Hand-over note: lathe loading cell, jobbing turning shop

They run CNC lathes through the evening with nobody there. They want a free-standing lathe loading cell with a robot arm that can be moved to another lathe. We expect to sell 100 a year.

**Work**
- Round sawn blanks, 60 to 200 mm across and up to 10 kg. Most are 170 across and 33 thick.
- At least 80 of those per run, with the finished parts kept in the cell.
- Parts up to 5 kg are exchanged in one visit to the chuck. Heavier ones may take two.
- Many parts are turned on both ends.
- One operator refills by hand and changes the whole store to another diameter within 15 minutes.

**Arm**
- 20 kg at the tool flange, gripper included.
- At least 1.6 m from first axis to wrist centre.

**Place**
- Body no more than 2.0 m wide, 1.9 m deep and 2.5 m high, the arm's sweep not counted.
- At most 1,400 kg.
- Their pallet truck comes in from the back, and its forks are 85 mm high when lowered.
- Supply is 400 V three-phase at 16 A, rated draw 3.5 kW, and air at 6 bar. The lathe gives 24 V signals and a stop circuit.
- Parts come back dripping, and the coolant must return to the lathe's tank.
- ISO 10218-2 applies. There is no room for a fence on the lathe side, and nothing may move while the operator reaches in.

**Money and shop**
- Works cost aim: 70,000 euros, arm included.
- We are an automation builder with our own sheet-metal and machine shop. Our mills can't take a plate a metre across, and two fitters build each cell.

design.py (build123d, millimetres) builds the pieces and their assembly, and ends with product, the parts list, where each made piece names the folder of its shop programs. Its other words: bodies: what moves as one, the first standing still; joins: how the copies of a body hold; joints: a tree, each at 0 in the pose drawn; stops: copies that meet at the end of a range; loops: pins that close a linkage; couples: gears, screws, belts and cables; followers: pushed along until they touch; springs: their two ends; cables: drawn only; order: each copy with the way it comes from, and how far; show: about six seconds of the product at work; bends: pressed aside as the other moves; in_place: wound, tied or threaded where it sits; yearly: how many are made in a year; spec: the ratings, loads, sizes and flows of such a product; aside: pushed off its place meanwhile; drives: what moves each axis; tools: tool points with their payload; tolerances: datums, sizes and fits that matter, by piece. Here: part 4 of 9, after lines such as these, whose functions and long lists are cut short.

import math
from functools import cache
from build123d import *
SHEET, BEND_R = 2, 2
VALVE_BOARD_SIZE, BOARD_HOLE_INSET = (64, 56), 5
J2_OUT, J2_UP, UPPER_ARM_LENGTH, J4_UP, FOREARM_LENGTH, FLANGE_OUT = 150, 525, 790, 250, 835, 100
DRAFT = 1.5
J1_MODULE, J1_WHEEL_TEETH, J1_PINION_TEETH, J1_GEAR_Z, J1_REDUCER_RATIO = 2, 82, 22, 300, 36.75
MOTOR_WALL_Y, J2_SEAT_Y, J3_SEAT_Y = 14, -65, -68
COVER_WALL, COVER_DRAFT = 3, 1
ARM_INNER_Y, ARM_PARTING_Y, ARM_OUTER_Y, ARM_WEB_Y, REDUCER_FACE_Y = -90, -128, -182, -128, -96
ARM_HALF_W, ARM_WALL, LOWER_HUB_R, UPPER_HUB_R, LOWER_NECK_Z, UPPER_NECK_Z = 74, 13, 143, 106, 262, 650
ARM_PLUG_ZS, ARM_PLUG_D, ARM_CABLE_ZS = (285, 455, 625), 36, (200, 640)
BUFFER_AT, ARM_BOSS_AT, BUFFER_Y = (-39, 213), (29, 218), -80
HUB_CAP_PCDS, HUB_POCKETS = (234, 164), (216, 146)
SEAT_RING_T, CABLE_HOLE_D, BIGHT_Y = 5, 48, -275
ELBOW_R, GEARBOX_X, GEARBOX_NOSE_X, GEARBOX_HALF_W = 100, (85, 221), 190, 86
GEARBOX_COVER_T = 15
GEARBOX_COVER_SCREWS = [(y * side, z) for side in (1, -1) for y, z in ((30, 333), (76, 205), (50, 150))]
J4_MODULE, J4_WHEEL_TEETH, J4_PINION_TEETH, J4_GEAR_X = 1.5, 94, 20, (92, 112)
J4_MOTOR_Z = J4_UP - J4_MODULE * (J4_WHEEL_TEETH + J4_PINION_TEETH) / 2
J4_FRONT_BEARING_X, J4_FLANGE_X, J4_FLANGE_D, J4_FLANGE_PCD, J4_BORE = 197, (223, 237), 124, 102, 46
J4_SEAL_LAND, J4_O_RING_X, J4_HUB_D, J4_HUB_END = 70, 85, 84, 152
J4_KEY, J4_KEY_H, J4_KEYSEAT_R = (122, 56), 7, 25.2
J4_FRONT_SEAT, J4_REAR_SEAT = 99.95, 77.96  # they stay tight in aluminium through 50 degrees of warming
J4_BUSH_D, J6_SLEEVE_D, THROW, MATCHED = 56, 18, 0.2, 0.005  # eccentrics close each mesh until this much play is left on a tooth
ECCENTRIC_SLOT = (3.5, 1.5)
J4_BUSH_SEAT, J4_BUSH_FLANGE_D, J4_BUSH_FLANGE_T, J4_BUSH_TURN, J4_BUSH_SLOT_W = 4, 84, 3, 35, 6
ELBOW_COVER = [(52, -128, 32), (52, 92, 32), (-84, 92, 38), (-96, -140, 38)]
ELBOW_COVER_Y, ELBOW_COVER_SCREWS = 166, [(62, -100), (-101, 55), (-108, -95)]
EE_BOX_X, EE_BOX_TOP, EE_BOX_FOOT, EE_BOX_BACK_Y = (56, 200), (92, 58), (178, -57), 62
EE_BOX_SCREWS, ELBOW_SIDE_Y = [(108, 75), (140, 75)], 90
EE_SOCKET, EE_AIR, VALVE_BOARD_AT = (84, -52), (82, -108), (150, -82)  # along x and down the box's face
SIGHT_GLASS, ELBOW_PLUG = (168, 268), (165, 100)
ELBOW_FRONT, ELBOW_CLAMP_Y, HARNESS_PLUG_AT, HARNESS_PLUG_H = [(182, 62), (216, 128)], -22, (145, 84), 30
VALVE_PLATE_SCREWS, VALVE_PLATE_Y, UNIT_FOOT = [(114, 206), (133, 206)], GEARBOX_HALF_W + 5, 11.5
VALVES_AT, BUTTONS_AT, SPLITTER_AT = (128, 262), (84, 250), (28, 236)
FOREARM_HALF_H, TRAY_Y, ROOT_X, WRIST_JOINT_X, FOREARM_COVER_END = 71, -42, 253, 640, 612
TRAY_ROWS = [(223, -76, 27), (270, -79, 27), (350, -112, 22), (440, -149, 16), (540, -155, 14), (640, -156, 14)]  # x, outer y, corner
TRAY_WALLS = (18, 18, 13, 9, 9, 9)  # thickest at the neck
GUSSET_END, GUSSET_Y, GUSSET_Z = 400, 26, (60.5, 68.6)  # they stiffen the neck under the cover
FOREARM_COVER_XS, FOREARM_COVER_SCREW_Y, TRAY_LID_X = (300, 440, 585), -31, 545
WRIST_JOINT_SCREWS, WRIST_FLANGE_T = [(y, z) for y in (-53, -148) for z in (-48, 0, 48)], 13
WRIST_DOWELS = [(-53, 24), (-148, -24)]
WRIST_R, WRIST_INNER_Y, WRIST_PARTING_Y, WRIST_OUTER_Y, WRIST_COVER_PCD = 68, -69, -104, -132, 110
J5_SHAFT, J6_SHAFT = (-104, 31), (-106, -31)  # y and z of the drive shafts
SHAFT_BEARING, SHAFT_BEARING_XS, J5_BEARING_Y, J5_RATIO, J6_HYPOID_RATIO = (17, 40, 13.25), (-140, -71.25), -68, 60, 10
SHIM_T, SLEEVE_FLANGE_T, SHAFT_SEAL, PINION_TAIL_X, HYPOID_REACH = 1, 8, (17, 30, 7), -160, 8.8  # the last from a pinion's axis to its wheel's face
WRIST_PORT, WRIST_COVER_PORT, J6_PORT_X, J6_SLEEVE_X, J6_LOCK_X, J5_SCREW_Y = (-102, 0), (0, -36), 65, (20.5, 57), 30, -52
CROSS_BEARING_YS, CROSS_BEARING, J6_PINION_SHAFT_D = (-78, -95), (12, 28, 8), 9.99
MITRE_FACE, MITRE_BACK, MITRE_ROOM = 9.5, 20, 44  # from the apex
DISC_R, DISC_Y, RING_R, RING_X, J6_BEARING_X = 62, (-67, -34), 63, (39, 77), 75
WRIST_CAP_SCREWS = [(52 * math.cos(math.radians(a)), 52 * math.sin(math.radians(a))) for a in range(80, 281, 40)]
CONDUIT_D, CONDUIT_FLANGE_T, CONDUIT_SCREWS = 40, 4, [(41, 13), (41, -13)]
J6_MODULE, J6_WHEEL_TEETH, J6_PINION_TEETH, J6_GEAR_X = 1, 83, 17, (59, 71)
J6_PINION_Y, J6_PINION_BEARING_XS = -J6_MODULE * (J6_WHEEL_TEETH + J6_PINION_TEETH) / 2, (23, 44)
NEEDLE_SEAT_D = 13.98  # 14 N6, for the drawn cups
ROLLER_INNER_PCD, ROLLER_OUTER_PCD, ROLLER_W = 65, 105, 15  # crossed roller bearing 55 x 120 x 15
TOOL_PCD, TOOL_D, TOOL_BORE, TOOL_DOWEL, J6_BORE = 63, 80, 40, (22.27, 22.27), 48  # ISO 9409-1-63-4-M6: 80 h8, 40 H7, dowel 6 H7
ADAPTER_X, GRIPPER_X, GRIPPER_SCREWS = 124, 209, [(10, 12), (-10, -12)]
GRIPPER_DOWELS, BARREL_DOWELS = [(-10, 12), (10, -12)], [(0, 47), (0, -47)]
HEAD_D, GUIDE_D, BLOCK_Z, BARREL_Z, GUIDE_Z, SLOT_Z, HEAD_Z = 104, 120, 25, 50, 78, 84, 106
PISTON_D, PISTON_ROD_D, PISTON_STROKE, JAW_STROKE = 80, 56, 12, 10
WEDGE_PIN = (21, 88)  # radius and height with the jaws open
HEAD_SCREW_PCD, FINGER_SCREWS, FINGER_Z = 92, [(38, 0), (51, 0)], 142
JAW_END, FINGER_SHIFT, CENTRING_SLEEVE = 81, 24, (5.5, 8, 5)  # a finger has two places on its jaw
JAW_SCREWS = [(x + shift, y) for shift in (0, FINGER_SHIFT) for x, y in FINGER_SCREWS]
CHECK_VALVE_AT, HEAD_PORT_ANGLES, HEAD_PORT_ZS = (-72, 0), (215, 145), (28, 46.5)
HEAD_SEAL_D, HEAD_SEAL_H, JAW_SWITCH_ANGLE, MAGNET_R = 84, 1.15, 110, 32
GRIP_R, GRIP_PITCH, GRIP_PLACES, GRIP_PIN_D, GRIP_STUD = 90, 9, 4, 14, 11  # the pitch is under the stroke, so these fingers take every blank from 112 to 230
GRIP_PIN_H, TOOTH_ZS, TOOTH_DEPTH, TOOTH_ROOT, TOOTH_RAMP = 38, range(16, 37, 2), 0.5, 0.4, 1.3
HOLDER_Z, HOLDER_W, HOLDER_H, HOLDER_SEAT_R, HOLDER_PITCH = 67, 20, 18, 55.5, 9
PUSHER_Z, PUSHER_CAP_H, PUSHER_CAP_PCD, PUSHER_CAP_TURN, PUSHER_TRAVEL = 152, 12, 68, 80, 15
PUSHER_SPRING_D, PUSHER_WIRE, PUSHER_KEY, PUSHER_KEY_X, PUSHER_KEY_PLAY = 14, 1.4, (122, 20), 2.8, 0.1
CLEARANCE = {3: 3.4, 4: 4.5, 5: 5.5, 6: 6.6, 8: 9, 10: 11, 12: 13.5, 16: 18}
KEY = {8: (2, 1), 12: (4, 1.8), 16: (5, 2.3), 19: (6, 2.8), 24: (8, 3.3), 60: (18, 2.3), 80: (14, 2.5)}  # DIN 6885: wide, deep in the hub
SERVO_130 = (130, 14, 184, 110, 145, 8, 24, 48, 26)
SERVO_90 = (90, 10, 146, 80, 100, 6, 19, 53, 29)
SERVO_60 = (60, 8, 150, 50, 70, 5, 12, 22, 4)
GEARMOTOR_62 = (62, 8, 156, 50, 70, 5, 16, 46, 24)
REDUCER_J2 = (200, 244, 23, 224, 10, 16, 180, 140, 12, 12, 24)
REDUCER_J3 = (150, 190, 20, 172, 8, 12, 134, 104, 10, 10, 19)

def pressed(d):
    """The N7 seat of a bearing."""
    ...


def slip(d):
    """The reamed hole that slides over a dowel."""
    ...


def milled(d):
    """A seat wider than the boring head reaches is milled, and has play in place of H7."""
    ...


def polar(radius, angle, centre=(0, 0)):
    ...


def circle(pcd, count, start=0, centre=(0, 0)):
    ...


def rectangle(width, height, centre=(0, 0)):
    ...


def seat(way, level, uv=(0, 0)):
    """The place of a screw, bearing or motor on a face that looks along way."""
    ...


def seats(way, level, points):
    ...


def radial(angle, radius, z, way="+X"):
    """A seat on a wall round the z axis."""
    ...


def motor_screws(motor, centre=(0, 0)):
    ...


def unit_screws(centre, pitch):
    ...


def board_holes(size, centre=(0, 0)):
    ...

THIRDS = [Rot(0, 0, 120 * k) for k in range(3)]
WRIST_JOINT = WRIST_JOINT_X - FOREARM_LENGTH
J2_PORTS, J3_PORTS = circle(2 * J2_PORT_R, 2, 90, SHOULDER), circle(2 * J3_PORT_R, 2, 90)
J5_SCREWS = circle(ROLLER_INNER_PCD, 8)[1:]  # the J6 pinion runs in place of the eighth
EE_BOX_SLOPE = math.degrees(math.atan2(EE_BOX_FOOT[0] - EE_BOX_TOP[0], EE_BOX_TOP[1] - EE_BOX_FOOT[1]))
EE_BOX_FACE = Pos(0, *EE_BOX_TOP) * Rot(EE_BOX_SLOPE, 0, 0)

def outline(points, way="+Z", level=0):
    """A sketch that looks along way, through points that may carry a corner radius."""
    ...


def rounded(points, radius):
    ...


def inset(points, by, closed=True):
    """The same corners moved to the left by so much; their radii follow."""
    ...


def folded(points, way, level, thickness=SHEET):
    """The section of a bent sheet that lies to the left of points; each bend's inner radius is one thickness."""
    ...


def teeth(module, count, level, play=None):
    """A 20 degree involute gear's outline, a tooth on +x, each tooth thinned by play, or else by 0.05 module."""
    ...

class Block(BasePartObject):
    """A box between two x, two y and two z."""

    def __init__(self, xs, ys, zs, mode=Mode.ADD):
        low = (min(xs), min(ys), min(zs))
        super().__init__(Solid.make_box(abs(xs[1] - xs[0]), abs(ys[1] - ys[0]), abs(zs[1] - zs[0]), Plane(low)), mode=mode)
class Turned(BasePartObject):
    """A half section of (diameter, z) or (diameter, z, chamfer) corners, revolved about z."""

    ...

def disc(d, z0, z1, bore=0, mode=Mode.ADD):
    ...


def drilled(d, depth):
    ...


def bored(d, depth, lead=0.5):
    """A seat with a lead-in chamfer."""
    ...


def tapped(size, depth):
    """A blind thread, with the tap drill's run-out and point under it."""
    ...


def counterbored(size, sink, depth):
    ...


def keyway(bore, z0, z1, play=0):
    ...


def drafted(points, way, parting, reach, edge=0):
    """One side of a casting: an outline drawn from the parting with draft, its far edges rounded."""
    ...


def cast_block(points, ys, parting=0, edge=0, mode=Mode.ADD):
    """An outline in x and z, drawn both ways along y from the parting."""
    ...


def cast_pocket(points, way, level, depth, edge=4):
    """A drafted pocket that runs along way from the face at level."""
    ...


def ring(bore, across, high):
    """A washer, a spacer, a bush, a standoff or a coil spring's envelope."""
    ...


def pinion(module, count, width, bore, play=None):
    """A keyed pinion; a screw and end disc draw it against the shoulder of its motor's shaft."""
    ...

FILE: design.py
def make_j1_pinion():
    return pinion(J1_MODULE, J1_PINION_TEETH, 23, SERVO_130[6])


# ---- Arm: upper arm


def hub_corners(z, radius, neck_z, side):
    """Two corners that round a hub, their flanks running tangent to the arm's neck; side is -1 for the lower hub."""
    reach = math.hypot(ARM_HALF_W, neck_z - z)
    flank = math.asin(radius / reach) - math.atan2(ARM_HALF_W, abs(neck_z - z))
    half = radius * (1 + math.sin(flank)) / math.cos(flank)
    return [(side * half, z + side * radius, radius), (-side * half, z + side * radius, radius)]


@cache
def upper_arm_shape():
    side = [*hub_corners(0, LOWER_HUB_R, LOWER_NECK_Z, -1), (ARM_HALF_W, LOWER_NECK_Z, 150), (ARM_HALF_W, UPPER_NECK_Z, 120)]
    side += [*hub_corners(UPPER_ARM_LENGTH, UPPER_HUB_R, UPPER_NECK_Z, 1), (-ARM_HALF_W, UPPER_NECK_Z, 120), (-ARM_HALF_W, LOWER_NECK_Z, 150)]
    with BuildPart() as shape:
        cast_block(side, (ARM_OUTER_Y, ARM_INNER_Y), ARM_PARTING_Y, edge=16)
        with Locations(seat("+Y", ARM_INNER_Y)):  # a lip round the J2 reducer
            Turned((2 * LOWER_HUB_R - 30, -1), (2 * LOWER_HUB_R - 12, -10), (2 * LOWER_HUB_R - 8, -10), (2 * LOWER_HUB_R - 12, 10, 2), (2 * LOWER_HUB_R - 28, 10, 2))
        pad = [(BUFFER_AT[0] - 20, 194, 16), (ARM_BOSS_AT[0] + 22, 198, 16), (ARM_BOSS_AT[0] + 22, 238, 16), (BUFFER_AT[0] - 20, 234, 16)]
        add(drafted(tuple(pad), "+Y", ARM_INNER_Y - 1, 6, 2))
        with Locations(seats("+Y", ARM_INNER_Y, [BUFFER_AT, ARM_BOSS_AT])):
            Turned((0, 0), (36, 0), (34, BUFFER_Y - ARM_INNER_Y, 1.5), (0, BUFFER_Y - ARM_INNER_Y))
        for z, d in zip((0, UPPER_ARM_LENGTH), HUB_POCKETS):  # room for the reducer screws
            cast_pocket(rounded(rectangle(d, d, (0, z)), d / 2), "+Y", ARM_OUTER_Y, ARM_WEB_Y - ARM_OUTER_Y - 2.5, 3)
    return shape.part


@cache
def upper_arm_room():
    half = ARM_HALF_W - ARM_WALL
    right = [(88, 86, 6), (110, 78, 6), (half, LOWER_NECK_Z, 150), (half, UPPER_NECK_Z, 120), (76, 728, 6), (58, 722, 6)]
    side = [(0, 168, 125), *right, (0, 680, 86), *[(-x, z, r) for x, z, r in right[::-1]]]
    with BuildPart() as room:
        cast_block(side, (ARM_OUTER_Y + ARM_WALL, ARM_INNER_Y - ARM_WALL), ARM_PARTING_Y)
        with Locations(seats("+Y", ARM_PARTING_Y, [(0, z) for z in ARM_PLUG_ZS])):
            disc(ARM_PLUG_D, 0, ARM_INNER_Y - ARM_PARTING_Y)
        with Locations(seats("-Y", ARM_PARTING_Y, [(0, z) for z in ARM_CABLE_ZS])):
            disc(CABLE_HOLE_D, 0, ARM_PARTING_Y - ARM_OUTER_Y)
    return room.part


@cache
def make_upper_arm():
    with BuildPart() as arm:
        add(upper_arm_shape())
        add(upper_arm_room(), mode=Mode.SUBTRACT)
        for z, reducer, cap_pcd in zip((0, UPPER_ARM_LENGTH), (REDUCER_J2, REDUCER_J3), HUB_CAP_PCDS):
            carrier_d, pcd, screw, count = reducer[6:10]
            with Locations(seat("+Y", ARM_INNER_Y, (0, z))):
                bored(milled(carrier_d), ARM_INNER_Y - REDUCER_FACE_Y)
            with Locations(seat("-Y", ARM_WEB_Y - 2.5, (0, z))):  # the screws' seat
                drilled(pcd + 26, 2.5)
            with Locations(seats("+Y", REDUCER_FACE_Y, circle(pcd, count, 0, (0, z)))):
                drilled(CLEARANCE[screw], REDUCER_FACE_Y - ARM_WEB_Y)
            with Locations(seats("-Y", ARM_OUTER_Y, circle(cap_pcd, 4, 45, (0, z)))):
                tapped(5, 12)
        with Locations(seats("+Y", BUFFER_Y, [BUFFER_AT, ARM_BOSS_AT])):
            tapped(10, 14)
    return arm.part


@cache
def seat_ring(reducer):
    """Spreads the preload of a reducer's screws over the soft casting."""
    pcd, screw, count = reducer[7:10]
    with BuildPart() as piece:
        disc(pcd + 24, 0, SEAT_RING_T, pcd - 24)
        with Locations(seats("+Z", SEAT_RING_T, circle(pcd, count))):
            drilled(CLEARANCE[screw] - 0.5, SEAT_RING_T)
    return piece.part


def make_j2_seat_ring():
    return seat_ring(REDUCER_J2)


def make_j3_seat_ring():
    return seat_ring(REDUCER_J3)


@cache
def hub_cap(pcd):
    with BuildPart() as cap:
        disc(pcd + 14, 0, SHEET)
        with Locations(seats("+Z", SHEET, circle(pcd, 4, 45))):
            drilled(CLEARANCE[5], SHEET)
    return cap.part


def make_shoulder_cap():
    return hub_cap(HUB_CAP_PCDS[0])


def make_elbow_cap():
    return hub_cap(HUB_CAP_PCDS[1])


# ---- Arm: elbow


def gearbox_section(top, crown, side, upper, lower, bottom):
    """Across the J4 gearbox: a roof, sloping shoulders, flat sides and a keel, in y and z."""
    half = [(side - 14, bottom + 2, 6), (side, lower, 10), (side, upper, 6), (crown, top - 1.2, 6)]
    return [(0, bottom), *half, (0, top), *[(-y, z, r) for y, z, r in half[::-1]]]


GEARBOX_SECTION = gearbox_section(350, 42, GEARBOX_HALF_W, 288, 195, 124)


@cache
def elbow_shape():
    rear, front = GEARBOX_X
    with BuildPart() as shape:
        nose = gearbox_section(324, 30, 70, 280, 215, 160)
        loft([outline(GEARBOX_SECTION, "+X", rear), outline(GEARBOX_SECTION, "+X", GEARBOX_NOSE_X), outline(nose, "+X", front)], ruled=True)
        cast_block([(rear + 2, 62, 6), *rounded(ELBOW_FRONT, 10), (214, 150, 8), (rear + 2, 150, 6)], (-50, ELBOW_SIDE_Y), edge=4)
        cast_block([(55, -78, 20), (190, 70, 20), (190, 120, 10), (rear + 4, 120, 10), (20, 90, 20)], (-30, MOTOR_WALL_Y - 2), edge=5)
        cast_block(rounded(rectangle(2 * ELBOW_R, 2 * ELBOW_R), ELBOW_R), (J3_SEAT_Y, MOTOR_WALL_Y))
        cast_block([(72, -140, 25), (72, 96, 10), (-112, 96, 30), (-120, -146, 40)], (0, MOTOR_WALL_Y))
        cast_block(rounded(rectangle(66, 14, (128, 349)), 3), (-30, 30), edge=2)  # equipment pad
        cast_block(rounded(rectangle(16, 10, (177, 348)), 3), (-12, 12), edge=1.5)  # J4's zero pad
        for wide, x, deep in ((24, 156, 18), (44, 203, 16)):  # a rib stands between these two
            cast_pocket(rounded(rectangle(wide, 56, (x, 190)), 12), "-Y", GEARBOX_HALF_W + 5, deep)
        with Locations(seat("+Y", GEARBOX_HALF_W - 6, SIGHT_GLASS)):
            Turned((0, 0), (38, 0), (36, 10, 1.5), (0, 10))
    return shape.part


@cache
def gearbox_room():
    with BuildPart() as room:
        with Locations(seat("+X", GEARBOX_X[0], (0, J4_UP))):
            Turned((0, 0), (150, 0), (150, 34), (128, 50), (124, GEARBOX_NOSE_X - GEARBOX_X[0], 6), (0, GEARBOX_NOSE_X - GEARBOX_X[0]))
        with Locations(seat("+X", GEARBOX_X[0], (0, J4_MOTOR_Z))):
            disc(46, 0, 34)
        cast_block([(104, 76, 10), (174, 76, 10), (202, 130, 10), (200, 166, 10), (176, 200, 10), (104, 200, 10)], (-36, 68), edge=6)  # oil sump
        cast_block([(108, 146, 8), (188, 146, 8), (182, 216, 8), (108, 216, 8)], (-64, 0), edge=6)
    return room.part


def elbow_clamp_seat():
    """On the sump's drafted front wall, its x down the slope."""
    low, high = [Vector(x, ELBOW_CLAMP_Y, z) for x, z in ELBOW_FRONT]
    down, lean = (low - high).normalized(), math.tan(math.radians(DRAFT))
    out = Vector(-down.Z, 0, down.X)
    return Plane(low + (high - low) * 0.5 + out * ELBOW_CLAMP_Y * lean, down, out - Vector(0, lean, 0)).location


@cache
def make_elbow_casing():
    rear, front = GEARBOX_X
    body_d, _, _, case_pcd, case_screw, case_count = REDUCER_J3[:6]
    with BuildPart() as casing:
        add(elbow_shape())
        add(gearbox_room(), mode=Mode.SUBTRACT)
        with Locations(seat("+X", front, (0, J4_UP))):
            bored(J4_FRONT_SEAT, front - J4_FRONT_BEARING_X)
            drilled(92, front - GEARBOX_NOSE_X + 1)
        with Locations(seat("-X", rear, (0, J4_UP))):
            bored(156, 4)
        with Locations(seats("-X", rear, GEARBOX_COVER_SCREWS)):
            tapped(6, 14)
        with Locations(seat("-Y", J3_SEAT_Y)):
            bored(milled(body_d), 57)
        with Locations(seats("-Y", J3_SEAT_Y, circle(case_pcd, case_count))):
            tapped(case_screw, 20)
        with Locations(seat("+Y", MOTOR_WALL_Y)):
            bored(SERVO_90[3], 26)
        with Locations(seats("+Y", MOTOR_WALL_Y, motor_screws(SERVO_90))):
            tapped(6, 14)
        with Locations(seats("+Y", MOTOR_WALL_Y, ELBOW_COVER_SCREWS)):
            tapped(5, 9)
        with Locations(seats("+Y", GEARBOX_HALF_W, VALVE_PLATE_SCREWS)):
            tapped(5, 9)
        with Locations(seat("+Y", GEARBOX_HALF_W + 4, SIGHT_GLASS)):
            drilled(16, 40)
        with Locations(seat("+Y", ELBOW_SIDE_Y, ELBOW_PLUG)):  # oil in and out
            tapped(10, 12)
            drilled(6.5, 32)
        with Locations(seats("+Y", MOTOR_WALL_Y, J3_PORTS)):
            tapped(10, 12)
            drilled(6.5, 26)
        with Locations(elbow_clamp_seat()):
            tapped(5, 8)
        with Locations(seats("+Y", ELBOW_SIDE_Y, EE_BOX_SCREWS)):
            tapped(5, 12)
    return casing.part


@cache
def make_gearbox_cover():
    """Closes the J4 gearbox from behind and carries its motor, the spindle's rear bearing and the seal in front of that; its face lies on z = 0."""
    half = [(62, 132, 12), (85, 195, 12), (85, 287, 12), (42, 347, 12)]
    with BuildPart() as cover:
        extrude(outline(half + [(-y, z, r) for y, z, r in half[::-1]]), -GEARBOX_COVER_T)
        with Locations((0, J4_UP, 0)):
            Turned((0, 0), (155.88, 0), (155.88, 3.5, 0.5), (0, 3.5))
            disc(74, -GEARBOX_COVER_T, 4, mode=Mode.SUBTRACT)
        with Locations(seat("-Z", -GEARBOX_COVER_T, (0, J4_UP))):
            bored(J4_REAR_SEAT, 10)
        with Locations(seat("+Z", 3.5, (0, J4_UP))):
            bored(85, 6)
        with Locations(seat("-Z", -GEARBOX_COVER_T, (THROW, J4_MOTOR_Z))):
            bored(J4_BUSH_D, J4_BUSH_SEAT)
            drilled(36, GEARBOX_COVER_T + 4)
        with Locations(seats("-Z", -GEARBOX_COVER_T, motor_screws(GEARMOTOR_62, (0, J4_MOTOR_Z)))):
            tapped(5, 10)
        with Locations(seats("-Z", -GEARBOX_COVER_T, GEARBOX_COVER_SCREWS)):
            drilled(CLEARANCE[6], GEARBOX_COVER_T)
    return cover.part


@cache
def j4_eccentric_blank(bore=0):
    face, end = J4_BUSH_FLANGE_T, J4_BUSH_FLANGE_T + J4_BUSH_SEAT - 0.5
    with BuildPart() as blank:
        Turned((bore, 0), (J4_BUSH_FLANGE_D, 0), (J4_BUSH_FLANGE_D, face), (J4_BUSH_D - 0.02, face), (J4_BUSH_D - 0.02, end, 0.3), (bore, end))
    return blank.part


def j4_eccentric_cuts():
    """A curved slot for each of the motor's screws, and between them the notches for a hook spanner."""
    with BuildSketch(mode=Mode.PRIVATE) as cuts:
        with Locations((THROW, 0)), PolarLocations(0, 4):
            SlotArc(Edge.make_circle(GEARMOTOR_62[4] / 2, Plane.XY, 45 - J4_BUSH_TURN, 45 + J4_BUSH_TURN), J4_BUSH_SLOT_W)
        with Locations((THROW, 0)), PolarLocations(J4_BUSH_FLANGE_D / 2 + 3, 4):
            SlotOverall(12, J4_BUSH_SLOT_W)
    return cuts.sketch


@cache
def make_j4_eccentric():
    """Its flange stands out round the motor. With the motor's screws eased it is turned until the pinion meshes without play; those screws then clamp it."""
    with BuildPart() as bush:
        with Locations((THROW, 0, 0)):
            add(j4_eccentric_blank())
        disc(GEARMOTOR_62[3], 0, J4_BUSH_FLANGE_T + J4_BUSH_SEAT, mode=Mode.SUBTRACT)
        extrude(j4_eccentric_cuts(), J4_BUSH_FLANGE_T, mode=Mode.SUBTRACT)
    return bush.part


@cache
def j6_eccentric_blank():
    length = J6_SLEEVE_X[1] - J6_SLEEVE_X[0]
    with BuildPart() as blank:
        Turned((0, 0), (J6_SLEEVE_D - 0.02, 0, 0.3), (J6_SLEEVE_D - 0.02, length, 0.3), (0, length))
    return blank.part


@cache
def make_j6_eccentric():
    """Turned by its slot until the pinion that it carries meshes without play, then locked. Its bore lies on z, and its outside toward +x."""
    wide, deep = ECCENTRIC_SLOT
    with BuildPart() as bush:
        with Locations((THROW, 0, 0)):
            add(j6_eccentric_blank())
        disc(NEEDLE_SEAT_D, 0, J6_SLEEVE_X[1] - J6_SLEEVE_X[0], mode=Mode.SUBTRACT)
        Block((-J6_SLEEVE_D, J6_SLEEVE_D), (-wide / 2, wide / 2), (0, deep), mode=Mode.SUBTRACT)
    return bush.part


def j4_keyseat():
    return outline(rounded(rectangle(KEY[60][0], J4_KEY[1], (0, J4_KEY[0])), KEY[60][0] / 2), "+X", J4_KEYSEAT_R)


@cache
def make_j4_spindle():
    """Hollow, along z as along the elbow's x: flange, seal land, front bearing, gear and rear bearing seat, lock nut thread."""
    back, face = J4_FLANGE_X
    with BuildPart() as spindle:
        Turned(
            (J4_BORE, 57, 1), (60, 57, 1.5), (60, 69), (59.99, 69), (59.99, J4_GEAR_X[0]), (60.02, J4_GEAR_X[0]), (60.02, J4_HUB_END), (70, J4_HUB_END, 1),
            (70, 190), (80.01, 195), (80.01, J4_FRONT_BEARING_X + 10), (85, J4_FRONT_BEARING_X + 10, 0.5), (85, back), (J4_FLANGE_D - 0.1, back, 0.5), (J4_FLANGE_D - 0.1, face, 0.5), (J4_BORE, face, 1),
        )
        with Locations(seats("-Z", back, circle(J4_FLANGE_PCD, 8, 22.5))):
            counterbored(6, 7, face - back)
        extrude(j4_keyseat(), J4_KEY_H, mode=Mode.SUBTRACT)
        disc(62, J4_O_RING_X - 1.4, J4_O_RING_X + 1.4, 56.8, Mode.SUBTRACT)
    return spindle.part


@cache
def make_j4_ring_gear():
    """Its long hub is pressed on the spindle, over the key."""
    rear, front = J4_GEAR_X
    with BuildPart() as gear:
        extrude(teeth(J4_MODULE, J4_WHEEL_TEETH, rear, MATCHED), front - rear)
        Turned((0, front), (J4_HUB_D, front), (J4_HUB_D, J4_HUB_END, 1), (0, J4_HUB_END))
        Turned((0, rear), (61, rear), (60, rear + 0.5), (60, J4_HUB_END - 0.5), (61, J4_HUB_END), (0, J4_HUB_END), mode=Mode.SUBTRACT)
        keyway(60, rear, J4_HUB_END)
    return gear.part


@cache
def make_j4_seal_sleeve():
    """Clamped between the gear and the shim that sets the bearings' preload. The lip seal runs on it, and the spindle's O-ring shuts its bore."""
    rear, front = GEARBOX_X[0] - GEARBOX_COVER_T + 10 + SHIM_T, J4_GEAR_X[0]
    with BuildPart() as sleeve:
        Turned((60.02, rear, 0.3), (65.6, rear), (J4_SEAL_LAND, rear + 2), (J4_SEAL_LAND, front, 0.5), (60.02, front, 1))
    return sleeve.part


def make_j4_pinion():
    return pinion(J4_MODULE, J4_PINION_TEETH, 23, GEARMOTOR_62[6], MATCHED)


@cache
def elbow_cover_body():
    with BuildPart() as body:
        add(drafted(tuple(ELBOW_COVER), "+Y", MOTOR_WALL_Y, ELBOW_COVER_Y - MOTOR_WALL_Y, 16))
        for x, z in ELBOW_COVER_SCREWS:
            add(drafted(tuple(rounded(rectangle(22, 20, (x - math.copysign(4, x), z)), 5)), "+Y", MOTOR_WALL_Y, 4))
    return body.part


@cache
def make_elbow_cover():
    with BuildPart() as cover:
        add(elbow_cover_body())
        add(drafted(tuple(inset(ELBOW_COVER, COVER_WALL)), "+Y", MOTOR_WALL_Y, ELBOW_COVER_Y - MOTOR_WALL_Y - COVER_WALL, 13), mode=Mode.SUBTRACT)
        with Locations(seats("+Y", MOTOR_WALL_Y + 4, ELBOW_COVER_SCREWS)):
            drilled(CLEARANCE[5], 4)
        extrude(outline([(0, -36), (MOTOR_WALL_Y + 23, -34.5, 6), (MOTOR_WALL_Y + 23, 4.5, 6), (0, 6)], "+X", 40), 20, mode=Mode.SUBTRACT)  # motor leads
    return cover.part


@cache
def make_connector_box():
    """A sloping face with the tool socket and air outlet, a lip on the casing, a floor and two wedge-shaped sides."""
    (top_y, top_z), (foot_y, foot_z), (rear, front) = EE_BOX_TOP, EE_BOX_FOOT, EE_BOX_X
    length = math.hypot(foot_y - top_y, foot_z - top_z)
    with BuildPart() as box:
        extrude(folded([(EE_BOX_BACK_Y, foot_z), EE_BOX_FOOT, EE_BOX_TOP, (top_y, top_z + 26)], "+X", rear + 4.5), front - rear - 9)
        with BuildPart(mode=Mode.PRIVATE) as sides:
            for points in ([(rear + 10, 0), (rear, 0), (rear, -90)], [(front, -90), (front, 0), (front - 10, 0)]):
                extrude(folded(points, "+Z", 12 - length), length - 20)
            extrude(outline([(-14, 10 - length), (-100, 10 - length + 86 * math.tan(math.radians(EE_BOX_SLOPE))), (-100, 10 - length)], "+X", rear), front - rear, mode=Mode.SUBTRACT)
            extrude(outline([(-20, -8), (-100, -8), (-100, -70)], "+X", rear), front - rear, mode=Mode.SUBTRACT)
        add(EE_BOX_FACE * sides.part)
        for points, d in (([EE_SOCKET], 20.5), ([EE_AIR], 14.5), (board_holes(VALVE_BOARD_SIZE, VALVE_BOARD_AT), 4.2)):
            with Locations([EE_BOX_FACE * place for place in seats("+Y", 0, points)]):
                drilled(d, SHEET)
        with Locations(seats("-Z", foot_z, circle(60, 2, 0, HARNESS_PLUG_AT))):
            drilled(CLEARANCE[4], SHEET)
        with Locations(seats("+Y", top_y, EE_BOX_SCREWS)):
            drilled(CLEARANCE[5], SHEET)
    return box.part


@cache
def make_valve_plate():
    with BuildPart() as plate:
        corners = [(-4, 150, 6), (108, 186, 6), (140, 196, 6), (146, 306, 6), (-4, 318, 6)]
        extrude(outline(corners, "+Y", GEARBOX_HALF_W), VALVE_PLATE_Y - GEARBOX_HALF_W)
        with Locations(seats("+Y", VALVE_PLATE_Y, VALVE_PLATE_SCREWS)):
            drilled(CLEARANCE[5], VALVE_PLATE_Y - GEARBOX_HALF_W)
        with Locations(seats("+Y", VALVE_PLATE_Y, unit_screws(VALVES_AT, 56) + unit_screws(BUTTONS_AT, 100) + unit_screws(SPLITTER_AT, 132))):
            drilled(4, VALVE_PLATE_Y - GEARBOX_HALF_W)
    return plate.part


# ---- Arm: forearm


def tray_section(x, outer, corner, wall=0):
    high = FOREARM_HALF_H - wall
    far = high - (TRAY_Y - outer - corner) * math.tan(math.radians(DRAFT))
    corner = min(corner - 0.6 * wall, TRAY_Y - outer - 1.3 * wall - 4)
    half = [(outer + wall, far - corner, 6), (outer + wall + corner, far, 6), (TRAY_Y, high)]
    return outline([*half, *[(y, -z, *r) for y, z, *r in half[::-1]]], "+X", x)


def forearm_facets(gap=0):
    """The forearm's faceted side, from its underside round to its top, in y and z."""
    high = FOREARM_HALF_H
    return inset([(TRAY_Y, -high), (30, -high), (high, -27), (high, 27), (30, high), (TRAY_Y, high)], gap, closed=False)


@cache
def forearm_shape():
    rear = J4_FLANGE_X[0]
    with BuildPart() as shape:
        loft([tray_section(*row) for row in TRAY_ROWS])
        root = [(y, z - math.copysign((y - TRAY_Y) / 50, z), 4 * (y > TRAY_Y)) for y, z, _ in forearm_facets(SHEET + 0.3)]
        extrude(outline(root, "+X", rear), ROOT_X + 3 - rear)
        extrude(outline([(ROOT_X + 3, TRAY_Y), (ROOT_X + 5, TRAY_Y), (ROOT_X + 5, 80), (ROOT_X, 80)], "+Z", -80), 160, mode=Mode.SUBTRACT)
        with BuildPart(mode=Mode.PRIVATE) as gussets:
            for side in (1, -1):
                add(drafted(tuple((x, side * GUSSET_Z[k]) for x, k in ((ROOT_X - 6, 0), (GUSSET_END, 0), (GUSSET_END, 1), (ROOT_X - 6, 1))), "+Y", TRAY_Y, GUSSET_Y - TRAY_Y))
            extrude(outline([(ROOT_X + 22, GUSSET_Y), (GUSSET_END + 1, TRAY_Y + 3), (GUSSET_END + 1, GUSSET_Y)], "+Z", -80), 160, mode=Mode.SUBTRACT)
        add(gussets.part)
        for x in FOREARM_COVER_XS:
            for side in (1, -1):
                Block((x - 10, x + 10), (TRAY_Y, FOREARM_COVER_SCREW_Y + 8), (side * (FOREARM_HALF_H - 9), side * (FOREARM_HALF_H - SHEET)))
    return shape.part


@cache
def forearm_room():
    """The bay of the two wrist motors, and their window in the end wall."""
    with BuildPart() as room:
        loft([tray_section(*row, wall) for row, wall in zip(TRAY_ROWS, TRAY_WALLS)])
        Block((0, ROOT_X + 6), (-200, 0), (-80, 80), mode=Mode.SUBTRACT)
        Block((WRIST_JOINT_X - 22, 700), (-200, 0), (-80, 80), mode=Mode.SUBTRACT)
        Block((TRAY_LID_X, 700), (TRAY_Y - 7, 0), (-80, 80), mode=Mode.SUBTRACT)
        extrude(outline(rounded(rectangle(73, 126, (WRIST_PARTING_Y, 0)), 4), "+X", WRIST_JOINT_X - 24), 24)
    return room.part


def forearm_cover_seats(under=0):
    return [place for way, side in (("+Z", 1), ("-Z", -1)) for place in seats(way, side * (FOREARM_HALF_H - under), [(x, FOREARM_COVER_SCREW_Y) for x in FOREARM_COVER_XS])]


@cache
def make_forearm():
    with BuildPart() as arm:
        add(forearm_shape())
        add(forearm_room(), mode=Mode.SUBTRACT)
        with Locations(seat("-X", J4_FLANGE_X[0])):
            bored(J4_FLANGE_D, J4_FLANGE_X[1] - J4_FLANGE_X[0])
            drilled(J4_BORE, 38)
        with Locations(seats("-X", J4_FLANGE_X[1], circle(J4_FLANGE_PCD, 8, 22.5))):
            tapped(6, 11)
        with Locations(seats("+X", WRIST_JOINT_X, WRIST_JOINT_SCREWS)):
            tapped(6, 15)
        with Locations(seats("+X", WRIST_JOINT_X, WRIST_DOWELS)):
            drilled(6, 10)
        with Locations(forearm_cover_seats(SHEET)):
            drilled(4, 9)
    return arm.part


@cache
def make_forearm_cover():
    with BuildPart() as cover:
        extrude(folded([(y + 0.5 * (y == TRAY_Y), z) for y, z, _ in forearm_facets()], "+X", J4_FLANGE_X[0]), FOREARM_COVER_END - J4_FLANGE_X[0])
        with Locations(forearm_cover_seats()):
            drilled(CLEARANCE[4], SHEET)
    return cover.part


# ---- Arm: wrist


@cache
def wrist_housing_shape():
    high = FOREARM_HALF_H
    with BuildPart() as shape:
        cast_block([(WRIST_JOINT + 2, -high + 1), (WRIST_R + 1, -WRIST_R - 0.5, WRIST_R), (WRIST_R + 1, WRIST_R + 0.5, WRIST_R), (WRIST_JOINT + 2, high - 1)], (WRIST_OUTER_Y, WRIST_INNER_Y), WRIST_PARTING_Y)
        fillet([e for face in shape.faces().filter_by(Axis.Y) for e in face.edges() if e.center().X > WRIST_JOINT + 10], 4)
        cast_block(rounded(rectangle(24, 2 * high, (WRIST_JOINT + 4, 0)), 3), (TRAY_ROWS[-1][1], TRAY_Y), WRIST_PARTING_Y)
        Block((WRIST_JOINT - 20, WRIST_JOINT), (-200, 0), (-80, 80), mode=Mode.SUBTRACT)
        cast_pocket([(-172, -30, 8), (-84, -26, 8), (-92, 34, 8), (-172, 40, 8)], "-Y", WRIST_INNER_Y, 10, 3)
        for side in (1, -1):  # the pocket's rim stands as a rib between two relieved edges
            cast_pocket([(-174, side * 50, 6), (-80, side * 48, 6), (-58, side * 86, 6), (-174, side * 86, 6)], "-Y", WRIST_INNER_Y, 6, 2)
    return shape.part


@cache
def wrist_housing_room():
    """The grease room between the shafts' bearings, open to the J5 gears."""
    with BuildPart() as room:
        cast_block(rounded(rectangle(48, 116, WRIST_PORT), 10), (WRIST_OUTER_Y + 8, WRIST_INNER_Y - 17), WRIST_PARTING_Y, edge=5)
        cast_block(rounded(rectangle(90, 16, (-85, 0)), 7), (WRIST_OUTER_Y + 10, WRIST_INNER_Y - 19), WRIST_PARTING_Y, edge=5)
    return room.part


@cache
def make_wrist_housing():
    with BuildPart() as housing:
        add(wrist_housing_shape())
        add(wrist_housing_room(), mode=Mode.SUBTRACT)
        with Locations(seat("+Y", WRIST_INNER_Y)):
            bored(milled(120), ROLLER_W - J5_BEARING_Y + WRIST_INNER_Y)
        with Locations(seat("-Y", WRIST_OUTER_Y)):
            bored(96, J5_BEARING_Y - ROLLER_W - WRIST_OUTER_Y)
        with Locations(seats("+Y", J5_BEARING_Y - ROLLER_W, circle(ROLLER_OUTER_PCD, 8))):
            tapped(5, 8)
        with Locations(seats("-Y", WRIST_OUTER_Y, circle(WRIST_COVER_PCD, 6))):
            tapped(4, 8)
        for shaft in (J5_SHAFT, J6_SHAFT):  # one seat for sleeve and both bearings, and the pinion's way
            with Locations(seat("-X", WRIST_JOINT, shaft)):
                bored(SHAFT_BEARING[1], SHAFT_BEARING_XS[1] + SHAFT_BEARING[2] + SHIM_T - WRIST_JOINT)
                drilled(19, 182)
            with Locations(seats("-X", WRIST_JOINT, motor_screws(SERVO_60, shaft))):
                tapped(5, 10)
        for ys in ((WRIST_INNER_Y, TRAY_Y), (TRAY_ROWS[-1][1], WRIST_OUTER_Y)):  # the screws' seats
            Block((WRIST_JOINT + WRIST_FLANGE_T, WRIST_JOINT + 20), ys, (-FOREARM_HALF_H, FOREARM_HALF_H), mode=Mode.SUBTRACT)
        with Locations(seats("-X", WRIST_JOINT, WRIST_JOINT_SCREWS)):
            drilled(CLEARANCE[6], WRIST_FLANGE_T)
        with Locations(seats("-X", WRIST_JOINT, WRIST_DOWELS)):
            drilled(slip(6), WRIST_FLANGE_T)
        with Locations(seat("-Y", WRIST_OUTER_Y, WRIST_PORT)):
            drilled(6, 11)
    return housing.part


@cache
def make_wrist_cover():
    with BuildPart() as cover:
        Turned((0, -2), (95.9, -2, 0.5), (95.9, 0), (120, 0), (120, 4, 1.5), (0, 4))
        with Locations(seats("+Z", 4, circle(WRIST_COVER_PCD, 6))):
            drilled(CLEARANCE[4], 4)
        with Locations(seat("+Z", 4, WRIST_COVER_PORT)):
            drilled(6, 6)
    return cover.part


@cache
def make_shaft_coupling():
    """It floats by 1 between the shoulders of motor and pinion."""
    length = PINION_TAIL_X - 1 - (WRIST_JOINT - SLEEVE_FLANGE_T + SERVO_60[8])
    with BuildPart() as sleeve:
        Turned((12.02, 0, 0.4), (22, 0, 0.5), (22, length, 0.5), (12.02, length, 0.4))
        keyway(12, 0, length)
    return sleeve.part


@cache
def make_bearing_sleeve():
    """Its flange seats on the housing and carries the motor; its nose holds the shaft seal, and preloads the bearings through a shim."""
    length, d = SHAFT_BEARING_XS[0] - SHIM_T - WRIST_JOINT, SHAFT_BEARING[1] - 0.04
    with BuildPart() as sleeve:
        extrude(outline(rounded(rectangle(SERVO_60[0], SERVO_60[0]), 4), "-Z", 0), SLEEVE_FLANGE_T)
        Turned((0, 0), (d, 0), (d, length, 0.5), (0, length))
        with Locations(seat("-Z", -SLEEVE_FLANGE_T)):
            bored(SERVO_60[3], 3.5)
            drilled(24, SLEEVE_FLANGE_T + length)
        with Locations(seat("+Z", length)):
            bored(SHAFT_SEAL[1], SHAFT_SEAL[2] + 0.5)
        with Locations(seats("-Z", -SLEEVE_FLANGE_T, motor_screws(SERVO_60))):
            drilled(CLEARANCE[5], SLEEVE_FLANGE_T)
    return sleeve.part


@cache
def make_j5_wheel_shim(thickness=SHIM_T):
    """Between the J5 bearing and its wheel; it is ground to suit each wrist, and sets the backlash."""
    with BuildPart() as shim:
        disc(78, 0, thickness, 55.4)
        with Locations(seats("+Z", thickness, J5_SCREWS)):
            drilled(CLEARANCE[5], thickness)
    return shim.part


@cache
def wrist_body_shape():
    """A disc on J5 with the J6 ring standing on its edge, and a hub through the J5 bearing."""
    outer, inner = DISC_Y
    with BuildPart() as shape:
        with Locations(seat("+Y", 0)):
            Turned((0, CROSS_BEARING_YS[1]), (54.98, CROSS_BEARING_YS[1], 0.5), (54.98, J5_BEARING_Y), (78, J5_BEARING_Y), (78, outer), (2 * DISC_R, outer), (2 * DISC_R, inner, 2), (0, inner))
        with Locations(seat("+X", 0)):
            Turned((0, RING_X[0]), (2 * RING_R, RING_X[0], 3), (2 * RING_R, RING_X[1]), (0, RING_X[1]))
    return shape.part


def j6_port_seats(under=0):
    """Grease goes into the J6 gear room at one, and leaves at the other."""
    return [seat(way, side * (RING_R - under), (J6_PORT_X, 0)) for way, side in (("+Z", 1), ("-Z", -1))]

@cache
def make_wrist_body():
    with BuildPart() as body:
        add(wrist_body_shape())
        with Locations(seat("+X", RING_X[1])):  # bearing register, gear room, seal seat and hose way
            bored(milled(120), RING_X[1] - J6_BEARING_X, 0.3)
            drilled(92, RING_X[1] - J6_GEAR_X[0] + 2)
            drilled(70, RING_X[1] - 48)
            drilled(60, RING_X[1] - RING_X[0])
        with Locations(seat("+X", J6_BEARING_X, (J6_PINION_Y, 0))):
            drilled(19.5, J6_BEARING_X - J6_GEAR_X[0] + 2)
        with Locations(seat("+X", J6_BEARING_X, (J6_PINION_Y, THROW))):
            drilled(J6_SLEEVE_D, J6_BEARING_X - MITRE_BACK + 1)
        with Locations(seat("+Y", DISC_Y[1], (J6_LOCK_X, THROW))):
            drilled(4, DISC_Y[1] - J6_PINION_Y)
        with Locations(j6_port_seats()):
            drilled(6, RING_R - 44)
        with Locations(seats("+X", J6_BEARING_X, circle(ROLLER_OUTER_PCD, 8, 22.5))):
            tapped(5, 10)
        with Locations(seat("+Y", DISC_Y[1])):  # the mitre gears' room
            drilled(MITRE_ROOM, DISC_Y[1] - J6_PINION_Y + MITRE_BACK)
        with Locations(seat("+Y", J6_PINION_Y - MITRE_BACK), seat("-Y", CROSS_BEARING_YS[1])):  # the cross shaft's bearings, back to back on a land
            bored(pressed(CROSS_BEARING[1]), CROSS_BEARING[2], 0.3)
            drilled(23, CROSS_BEARING_YS[0] - CROSS_BEARING_YS[1])
        with Locations(seats("+Y", DISC_Y[1], J5_SCREWS)):
            counterbored(5, DISC_Y[1] - J5_SCREW_Y, DISC_Y[1] - J5_BEARING_Y)
        with Locations(seats("+Y", DISC_Y[1], WRIST_CAP_SCREWS) + seats("-X", RING_X[0], CONDUIT_SCREWS)):
            tapped(4, 8)
    return body.part


@cache
def make_conduit_flange():
    """Behind the J6 ring; it holds the conduit's end."""
    with BuildPart() as flange:
        extrude(outline([(-27, -26, 14), (20, -26, 20), (48, -19, 5), (48, 19, 5), (20, 26, 20), (-27, 26, 14)], "-X", RING_X[0]), CONDUIT_FLANGE_T)
        for points, d in (([(0, 0)], CONDUIT_D), (CONDUIT_SCREWS, CLEARANCE[4])):
            with Locations(seats("+X", RING_X[0], points)):
                drilled(d, CONDUIT_FLANGE_T)
    return flange.part


@cache
def make_wrist_cap():
    with BuildPart() as cap:
        with Locations(seat("+Y", DISC_Y[1])):
            disc(2 * DISC_R - 8, 0, 3)
        Block((RING_X[0] - 1.5, 80), (-60, 0), (-80, 80), mode=Mode.SUBTRACT)
        with Locations(seats("+Y", DISC_Y[1] + 3, WRIST_CAP_SCREWS)):
            drilled(CLEARANCE[4], 3)
    return cap.part


@cache
def make_j6_pinion_shaft():
    """Along z as along the wrist's x. The mitre gear drives its flat, and a bronze ring on its nose takes the mitre's thrust to the J6 bearing's outer ring."""
    nose = J6_BEARING_X - 0.5
    with BuildPart() as shaft:
        extrude(teeth(J6_MODULE, J6_PINION_TEETH, J6_GEAR_X[0], MATCHED), J6_GEAR_X[1] - J6_GEAR_X[0])
        Turned((0, MITRE_FACE), (J6_PINION_SHAFT_D, MITRE_FACE, 0.4), (J6_PINION_SHAFT_D, nose, 0.5), (0, nose))
        Block((4, 6), (-5, 5), (MITRE_FACE, MITRE_BACK), mode=Mode.SUBTRACT)
    return shaft.part


@cache
def make_j6_spindle():
    """The hollow ring gear of J6, with a seal land behind it and a pilot in the bearing."""
    rear, front = J6_GEAR_X
    with BuildPart() as spindle:
        extrude(teeth(J6_MODULE, J6_WHEEL_TEETH, rear, MATCHED), front - rear)
        Turned((0, 44), (56, 44, 1), (56, rear), (0, rear))
        Turned((0, front), (77, front), (77, J6_BEARING_X), (54.98, J6_BEARING_X), (54.98, J6_BEARING_X + 5, 0.5), (0, J6_BEARING_X + 5))
        disc(J6_BORE, 44, J6_BEARING_X + 5, mode=Mode.SUBTRACT)
        with Locations(seats("+Z", J6_BEARING_X, circle(ROLLER_INNER_PCD, 8, 22.5))):
            tapped(5, 11)
    return spindle.part


@cache
def make_tool_flange():
    back = J6_BEARING_X + ROLLER_W
    with BuildPart() as flange:
        Turned((TOOL_BORE, back - 4), (54.98, back - 4, 0.5), (54.98, back), (78, back), (78, back + 1), (90, back + 1, 0.5), (90, FLANGE_OUT - 6, 0.5), (TOOL_D, FLANGE_OUT - 6), (TOOL_D, FLANGE_OUT, 0.5), (TOOL_BORE, FLANGE_OUT, 0.5))
        with Locations(seats("+Z", FLANGE_OUT, circle(ROLLER_INNER_PCD, 8, 22.5))):
            counterbored(5, 5.5, FLANGE_OUT - back)
        with Locations(seats("+Z", FLANGE_OUT, circle(TOOL_PCD, 4) + [TOOL_DOWEL])):
            drilled(6, FLANGE_OUT - back)
    return flange.part


# ---- Double gripper


@cache
def make_gripper_adapter():
    with BuildPart() as adapter:
        Turned((14, FLANGE_OUT - 3, 1), (TOOL_BORE - 0.03, FLANGE_OUT - 3, 0.5), (TOOL_BORE - 0.03, FLANGE_OUT), (78, FLANGE_OUT, 0.5), (78, ADAPTER_X, 2), (14, ADAPTER_X))
        with Locations(seats("+Z", ADAPTER_X, circle(TOOL_PCD, 4))):
            counterbored(6, 12, ADAPTER_X - FLANGE_OUT)
        with Locations(seats("+Z", ADAPTER_X, GRIPPER_SCREWS)):
            tapped(8, 14)
        with Locations(seats("+Z", ADAPTER_X, GRIPPER_DOWELS)):
            drilled(slip(6), 10)
        with Locations(seat("-Z", FLANGE_OUT, TOOL_DOWEL)):
            drilled(slip(6), 10)
    return adapter.part


@cache
def make_gripper_block():
    """A disc between the two heads, with a neck to the adapter; each face closes one cylinder."""
    neck = ADAPTER_X - GRIPPER_X
    with BuildPart() as block:
        with BuildSketch(Plane.XY.offset(-BLOCK_Z)) as plan:
            Circle(HEAD_D / 2)
            with Locations((neck / 2, 0)):
                Rectangle(-neck, 36)
            fillet([v for v in plan.vertices() if abs(abs(v.Y) - 18) < 0.01 and v.X > neck + 1], 11)
        extrude(amount=2 * BLOCK_Z)
        with Locations(seats("+X", HEAD_D / 2, GRIPPER_SCREWS)):
            counterbored(8, 68, HEAD_D / 2 - neck)
        with Locations(seats("-X", neck, GRIPPER_DOWELS)):
            drilled(6, 8)
        with Locations(seat("-X", neck)):  # the hoses leave to both sides
            drilled(14, 18)
        with Locations(seat("+Y", 18, (neck + 11, 0))):
            drilled(11, 36)
        with Locations(seat("+Y", HEAD_D / 2)):  # a spare thread for a fitting, on a spot face
            drilled(11, 1)
        with Locations(seat("+Y", HEAD_D / 2 - 1)):
            tapped(5, 9)
        for flip in (Rot(0, 0, 0), Rot(180, 0, 0)):
            with Locations([flip * place for place in seats("+Z", BLOCK_Z, circle(HEAD_SCREW_PCD, 3, 60))]):
                tapped(5, 12)
            with Locations(flip * seat("+Z", BLOCK_Z, CHECK_VALVE_AT)):
                tapped(4, 7)
            with Locations([flip * place for place in seats("+Z", BLOCK_Z, BARREL_DOWELS)]):
                drilled(4, 5)
    return block.part


def jaw_switch_seat():
    return radial(JAW_SWITCH_ANGLE, HEAD_D / 2, (BLOCK_Z + BARREL_Z) / 2)


@cache
def make_gripper_barrel():
    """An O-ring lies in a step at each end. The ports' narrow passages open beyond the piston seal's travel."""
    low, high = BLOCK_Z + HEAD_SEAL_H, BARREL_Z - 1 - HEAD_SEAL_H
    with BuildPart() as barrel:
        Turned((PISTON_D, low), (HEAD_SEAL_D, low), (HEAD_SEAL_D, BLOCK_Z), (HEAD_D, BLOCK_Z, 0.5), (HEAD_D, BARREL_Z, 0.5), (HEAD_SEAL_D, BARREL_Z, 0.3), (HEAD_SEAL_D, high), (PISTON_D, high, 0.5))
        with Locations(seats("+Z", BARREL_Z, circle(HEAD_SCREW_PCD, 3, 60))):
            drilled(CLEARANCE[5], BARREL_Z - BLOCK_Z)
        with Locations([radial(angle, HEAD_D / 2, z) for angle, z in zip(HEAD_PORT_ANGLES, HEAD_PORT_ZS)]):
            tapped(3, 4)
            drilled(1.6, 13)
        with Locations(jaw_switch_seat()):
            tapped(5, 6.5)
        with Locations(seats("-Z", BLOCK_Z, BARREL_DOWELS)):
            drilled(slip(4), 7)
    return barrel.part


def wedge_pin_seat(z):
    return seat("+Y", 0, (WEDGE_PIN[0], z))


def holder_seats(radius):
    return seats("+X", radius, unit_screws((0, HOLDER_Z), HOLDER_PITCH))


@cache
def make_gripper_body():
    with BuildPart() as body:
        Turned((PISTON_ROD_D, BARREL_Z - 1, 0.5), (HEAD_SEAL_D - 0.06, BARREL_Z - 1, 0.2), (HEAD_SEAL_D - 0.06, BARREL_Z), (HEAD_D, BARREL_Z, 0.5), (HEAD_D, GUIDE_Z), (GUIDE_D, GUIDE_Z, 1), (GUIDE_D, HEAD_Z, 1), (PISTON_ROD_D, HEAD_Z))
        disc(PISTON_ROD_D + 4.8, BARREL_Z + 5, BARREL_Z + 9, mode=Mode.SUBTRACT)  # rod seal
        for third in THIRDS:
            with Locations(third):
                Block((0, GUIDE_D), (-8, 8), (SLOT_Z, HEAD_Z), mode=Mode.SUBTRACT)
                Block((0, GUIDE_D), (-12, 12), (SLOT_Z, SLOT_Z + 10), mode=Mode.SUBTRACT)
            with Locations(third * wedge_pin_seat(WEDGE_PIN[1])):  # the wedge pins go in here
                disc(5.5, 0, GUIDE_D / 2, mode=Mode.SUBTRACT)
            with Locations(third * holder_seats(HEAD_D / 2)):
                tapped(3, 8)
        with Locations(seats("+Z", HEAD_Z, circle(HEAD_SCREW_PCD, 3, 60))):
            counterbored(5, 21, HEAD_Z - BARREL_Z)
        with Locations(seats("+Z", HEAD_Z, circle(PUSHER_CAP_PCD, 3, PUSHER_CAP_TURN))):
            tapped(4, 8)
    return body.part


@cache
def make_gripper_piston():
    """Drawn with the jaws open; three slits in its rod take the jaws' tongues. Air on its whole face shuts them, with 3000 N at 6 bar."""
    low, top = BLOCK_Z + 1, WEDGE_PIN[1] + 5
    with BuildPart() as piston:
        Turned((0, low), (PISTON_D - 0.08, low, 2), (PISTON_D - 0.08, low + 10, 2), (PISTON_ROD_D - 0.06, low + 10), (PISTON_ROD_D - 0.06, top, 0.5), (15, top), (15, 68), (0, 68))
        disc(PISTON_D, low + 3, low + 7, PISTON_D - 4.8, Mode.SUBTRACT)
        with Locations(seat("-Z", low, polar(MAGNET_R, JAW_SWITCH_ANGLE))):
            drilled(6.1, 3.1)
        for third in THIRDS:
            with Locations(third):
                Block((0, PISTON_ROD_D), (-3.3, 3.3), (SLOT_Z - PISTON_STROKE - 1, top), mode=Mode.SUBTRACT)
            with Locations(third * wedge_pin_seat(WEDGE_PIN[1])):
                disc(5.03, -PISTON_ROD_D / 2, PISTON_ROD_D / 2, mode=Mode.SUBTRACT)
    return piston.part


def wedge_slot():
    r, z = WEDGE_PIN
    with BuildSketch(Plane.XZ, mode=Mode.PRIVATE) as slot:
        with Locations((r - JAW_STROKE / 2, z + PISTON_STROKE / 2)):
            SlotCenterToCenter(math.hypot(JAW_STROKE, PISTON_STROKE), 5.1, rotation=math.degrees(math.atan2(PISTON_STROKE, JAW_STROKE)))
    return slot.sketch


@cache
def make_base_jaw():
    """Drawn shut. The piston's pin runs in the tongue's slanted slot."""
    foot, top = SLOT_Z + 0.04, HEAD_Z + 0.5
    with BuildPart() as jaw:
        Block((30, JAW_END), (-7.95, 7.95), (foot, top))
        Block((30, JAW_END), (-11.8, 11.8), (foot, SLOT_Z + 9.96))
        Block((7, 30), (-3, 3), (foot, HEAD_Z - 1))
        extrude(outline([(30, HEAD_Z - 1), (35, top), (30, top)], "+Y", -8), 16, mode=Mode.SUBTRACT)
        extrude(wedge_slot(), 4, both=True, mode=Mode.SUBTRACT)
        with Locations(seats("+Z", top, JAW_SCREWS)):
            tapped(5, 11)
            drilled(CENTRING_SLEEVE[1], CENTRING_SLEEVE[2] / 2)
    return jaw.part


@cache
def make_gripper_finger():
    foot = HEAD_Z + 0.5
    with BuildPart() as finger:
        extrude(outline([(31, foot), (70, foot), (70, foot + 18, 5.5), (GRIP_R + 10, foot + 18), (GRIP_R + 10, FINGER_Z), (44, FINGER_Z), (44, foot + 22, 5.5), (31, foot + 22)], "+Y", -10), 20)
        with Locations(seats("+Z", FINGER_Z, FINGER_SCREWS)):
            counterbored(5, FINGER_Z - foot - 15, FINGER_Z - foot)
        with Locations(seats("-Z", foot, FINGER_SCREWS)):
            drilled(slip(CENTRING_SLEEVE[1]), 3)
        with Locations(seats("+Z", FINGER_Z, [(GRIP_R - k * GRIP_PITCH, 0) for k in range(GRIP_PLACES)])):
            tapped(6, GRIP_STUD + 1)
    return finger.part


def grip_teeth():
    root = GRIP_PIN_D - 2 * TOOTH_DEPTH
    return [corner for z in TOOTH_ZS for corner in ((GRIP_PIN_D, z - TOOTH_ROOT - TOOTH_RAMP), (root, z - TOOTH_ROOT), (root, z), (GRIP_PIN_D, z))]


@cache
def make_grip_pin():
    """Hardened. The steep flanks of its teeth look toward the finger, so that an oily blank can't slide off."""
    with BuildPart() as pin:
        Turned((0, -GRIP_STUD), (6, -GRIP_STUD, 0.7), (6, -2), (4.6, -2), (4.6, 0), (GRIP_PIN_D, 0), *grip_teeth(), (GRIP_PIN_D, GRIP_PIN_H, 1), (0, GRIP_PIN_H))
        for side in (1, -1):
            Block((-8, 8), (side * 6, side * 8), (2, 12), mode=Mode.SUBTRACT)
    return pin.part


@cache
def make_pusher_cap():
    """Closes the head between the jaws and guides the pusher's keyed stem."""
    with BuildPart() as cap:
        with BuildSketch() as plan:
            Circle(29)
            with PolarLocations(PUSHER_CAP_PCD / 2 - 6, 3, PUSHER_CAP_TURN):
                SlotOverall(28, 16)
            fillet([v for v in plan.vertices() if abs(math.hypot(v.X, v.Y) - 29) < 0.01 and abs(v.Y) > 0.1], 5.5)
        extrude(amount=PUSHER_CAP_H)
        with Locations(seat("+Z", PUSHER_CAP_H)):
            drilled(8, PUSHER_CAP_H)
        keyway(8, 0, PUSHER_CAP_H, PUSHER_KEY_PLAY)
        with Locations(seats("+Z", PUSHER_CAP_H, circle(PUSHER_CAP_PCD, 3, PUSHER_CAP_TURN))):
            counterbored(4, 5, PUSHER_CAP_H)
    return cap.part


def pusher_keyseat():
    return outline(rounded(rectangle(KEY[8][0], PUSHER_KEY[1], (0, PUSHER_KEY[0])), KEY[8][0] / 2), "+X", PUSHER_KEY_X)


@cache
def make_pusher_stem():
    with BuildPart() as stem:
        Turned((0, HEAD_Z - 3), (12, HEAD_Z - 3, 0.5), (12, HEAD_Z), (7.95, HEAD_Z), (7.95, PUSHER_Z, 0.4), (0, PUSHER_Z))
        with Locations(seat("+Z", PUSHER_Z)):
            tapped(4, 10)
        extrude(pusher_keyseat(), 3, mode=Mode.SUBTRACT)
    return stem.part


def make_pusher_spring():
    return ring(PUSHER_SPRING_D - 2 * PUSHER_WIRE, PUSHER_SPRING_D, PUSHER_Z - HEAD_Z - PUSHER_CAP_H)
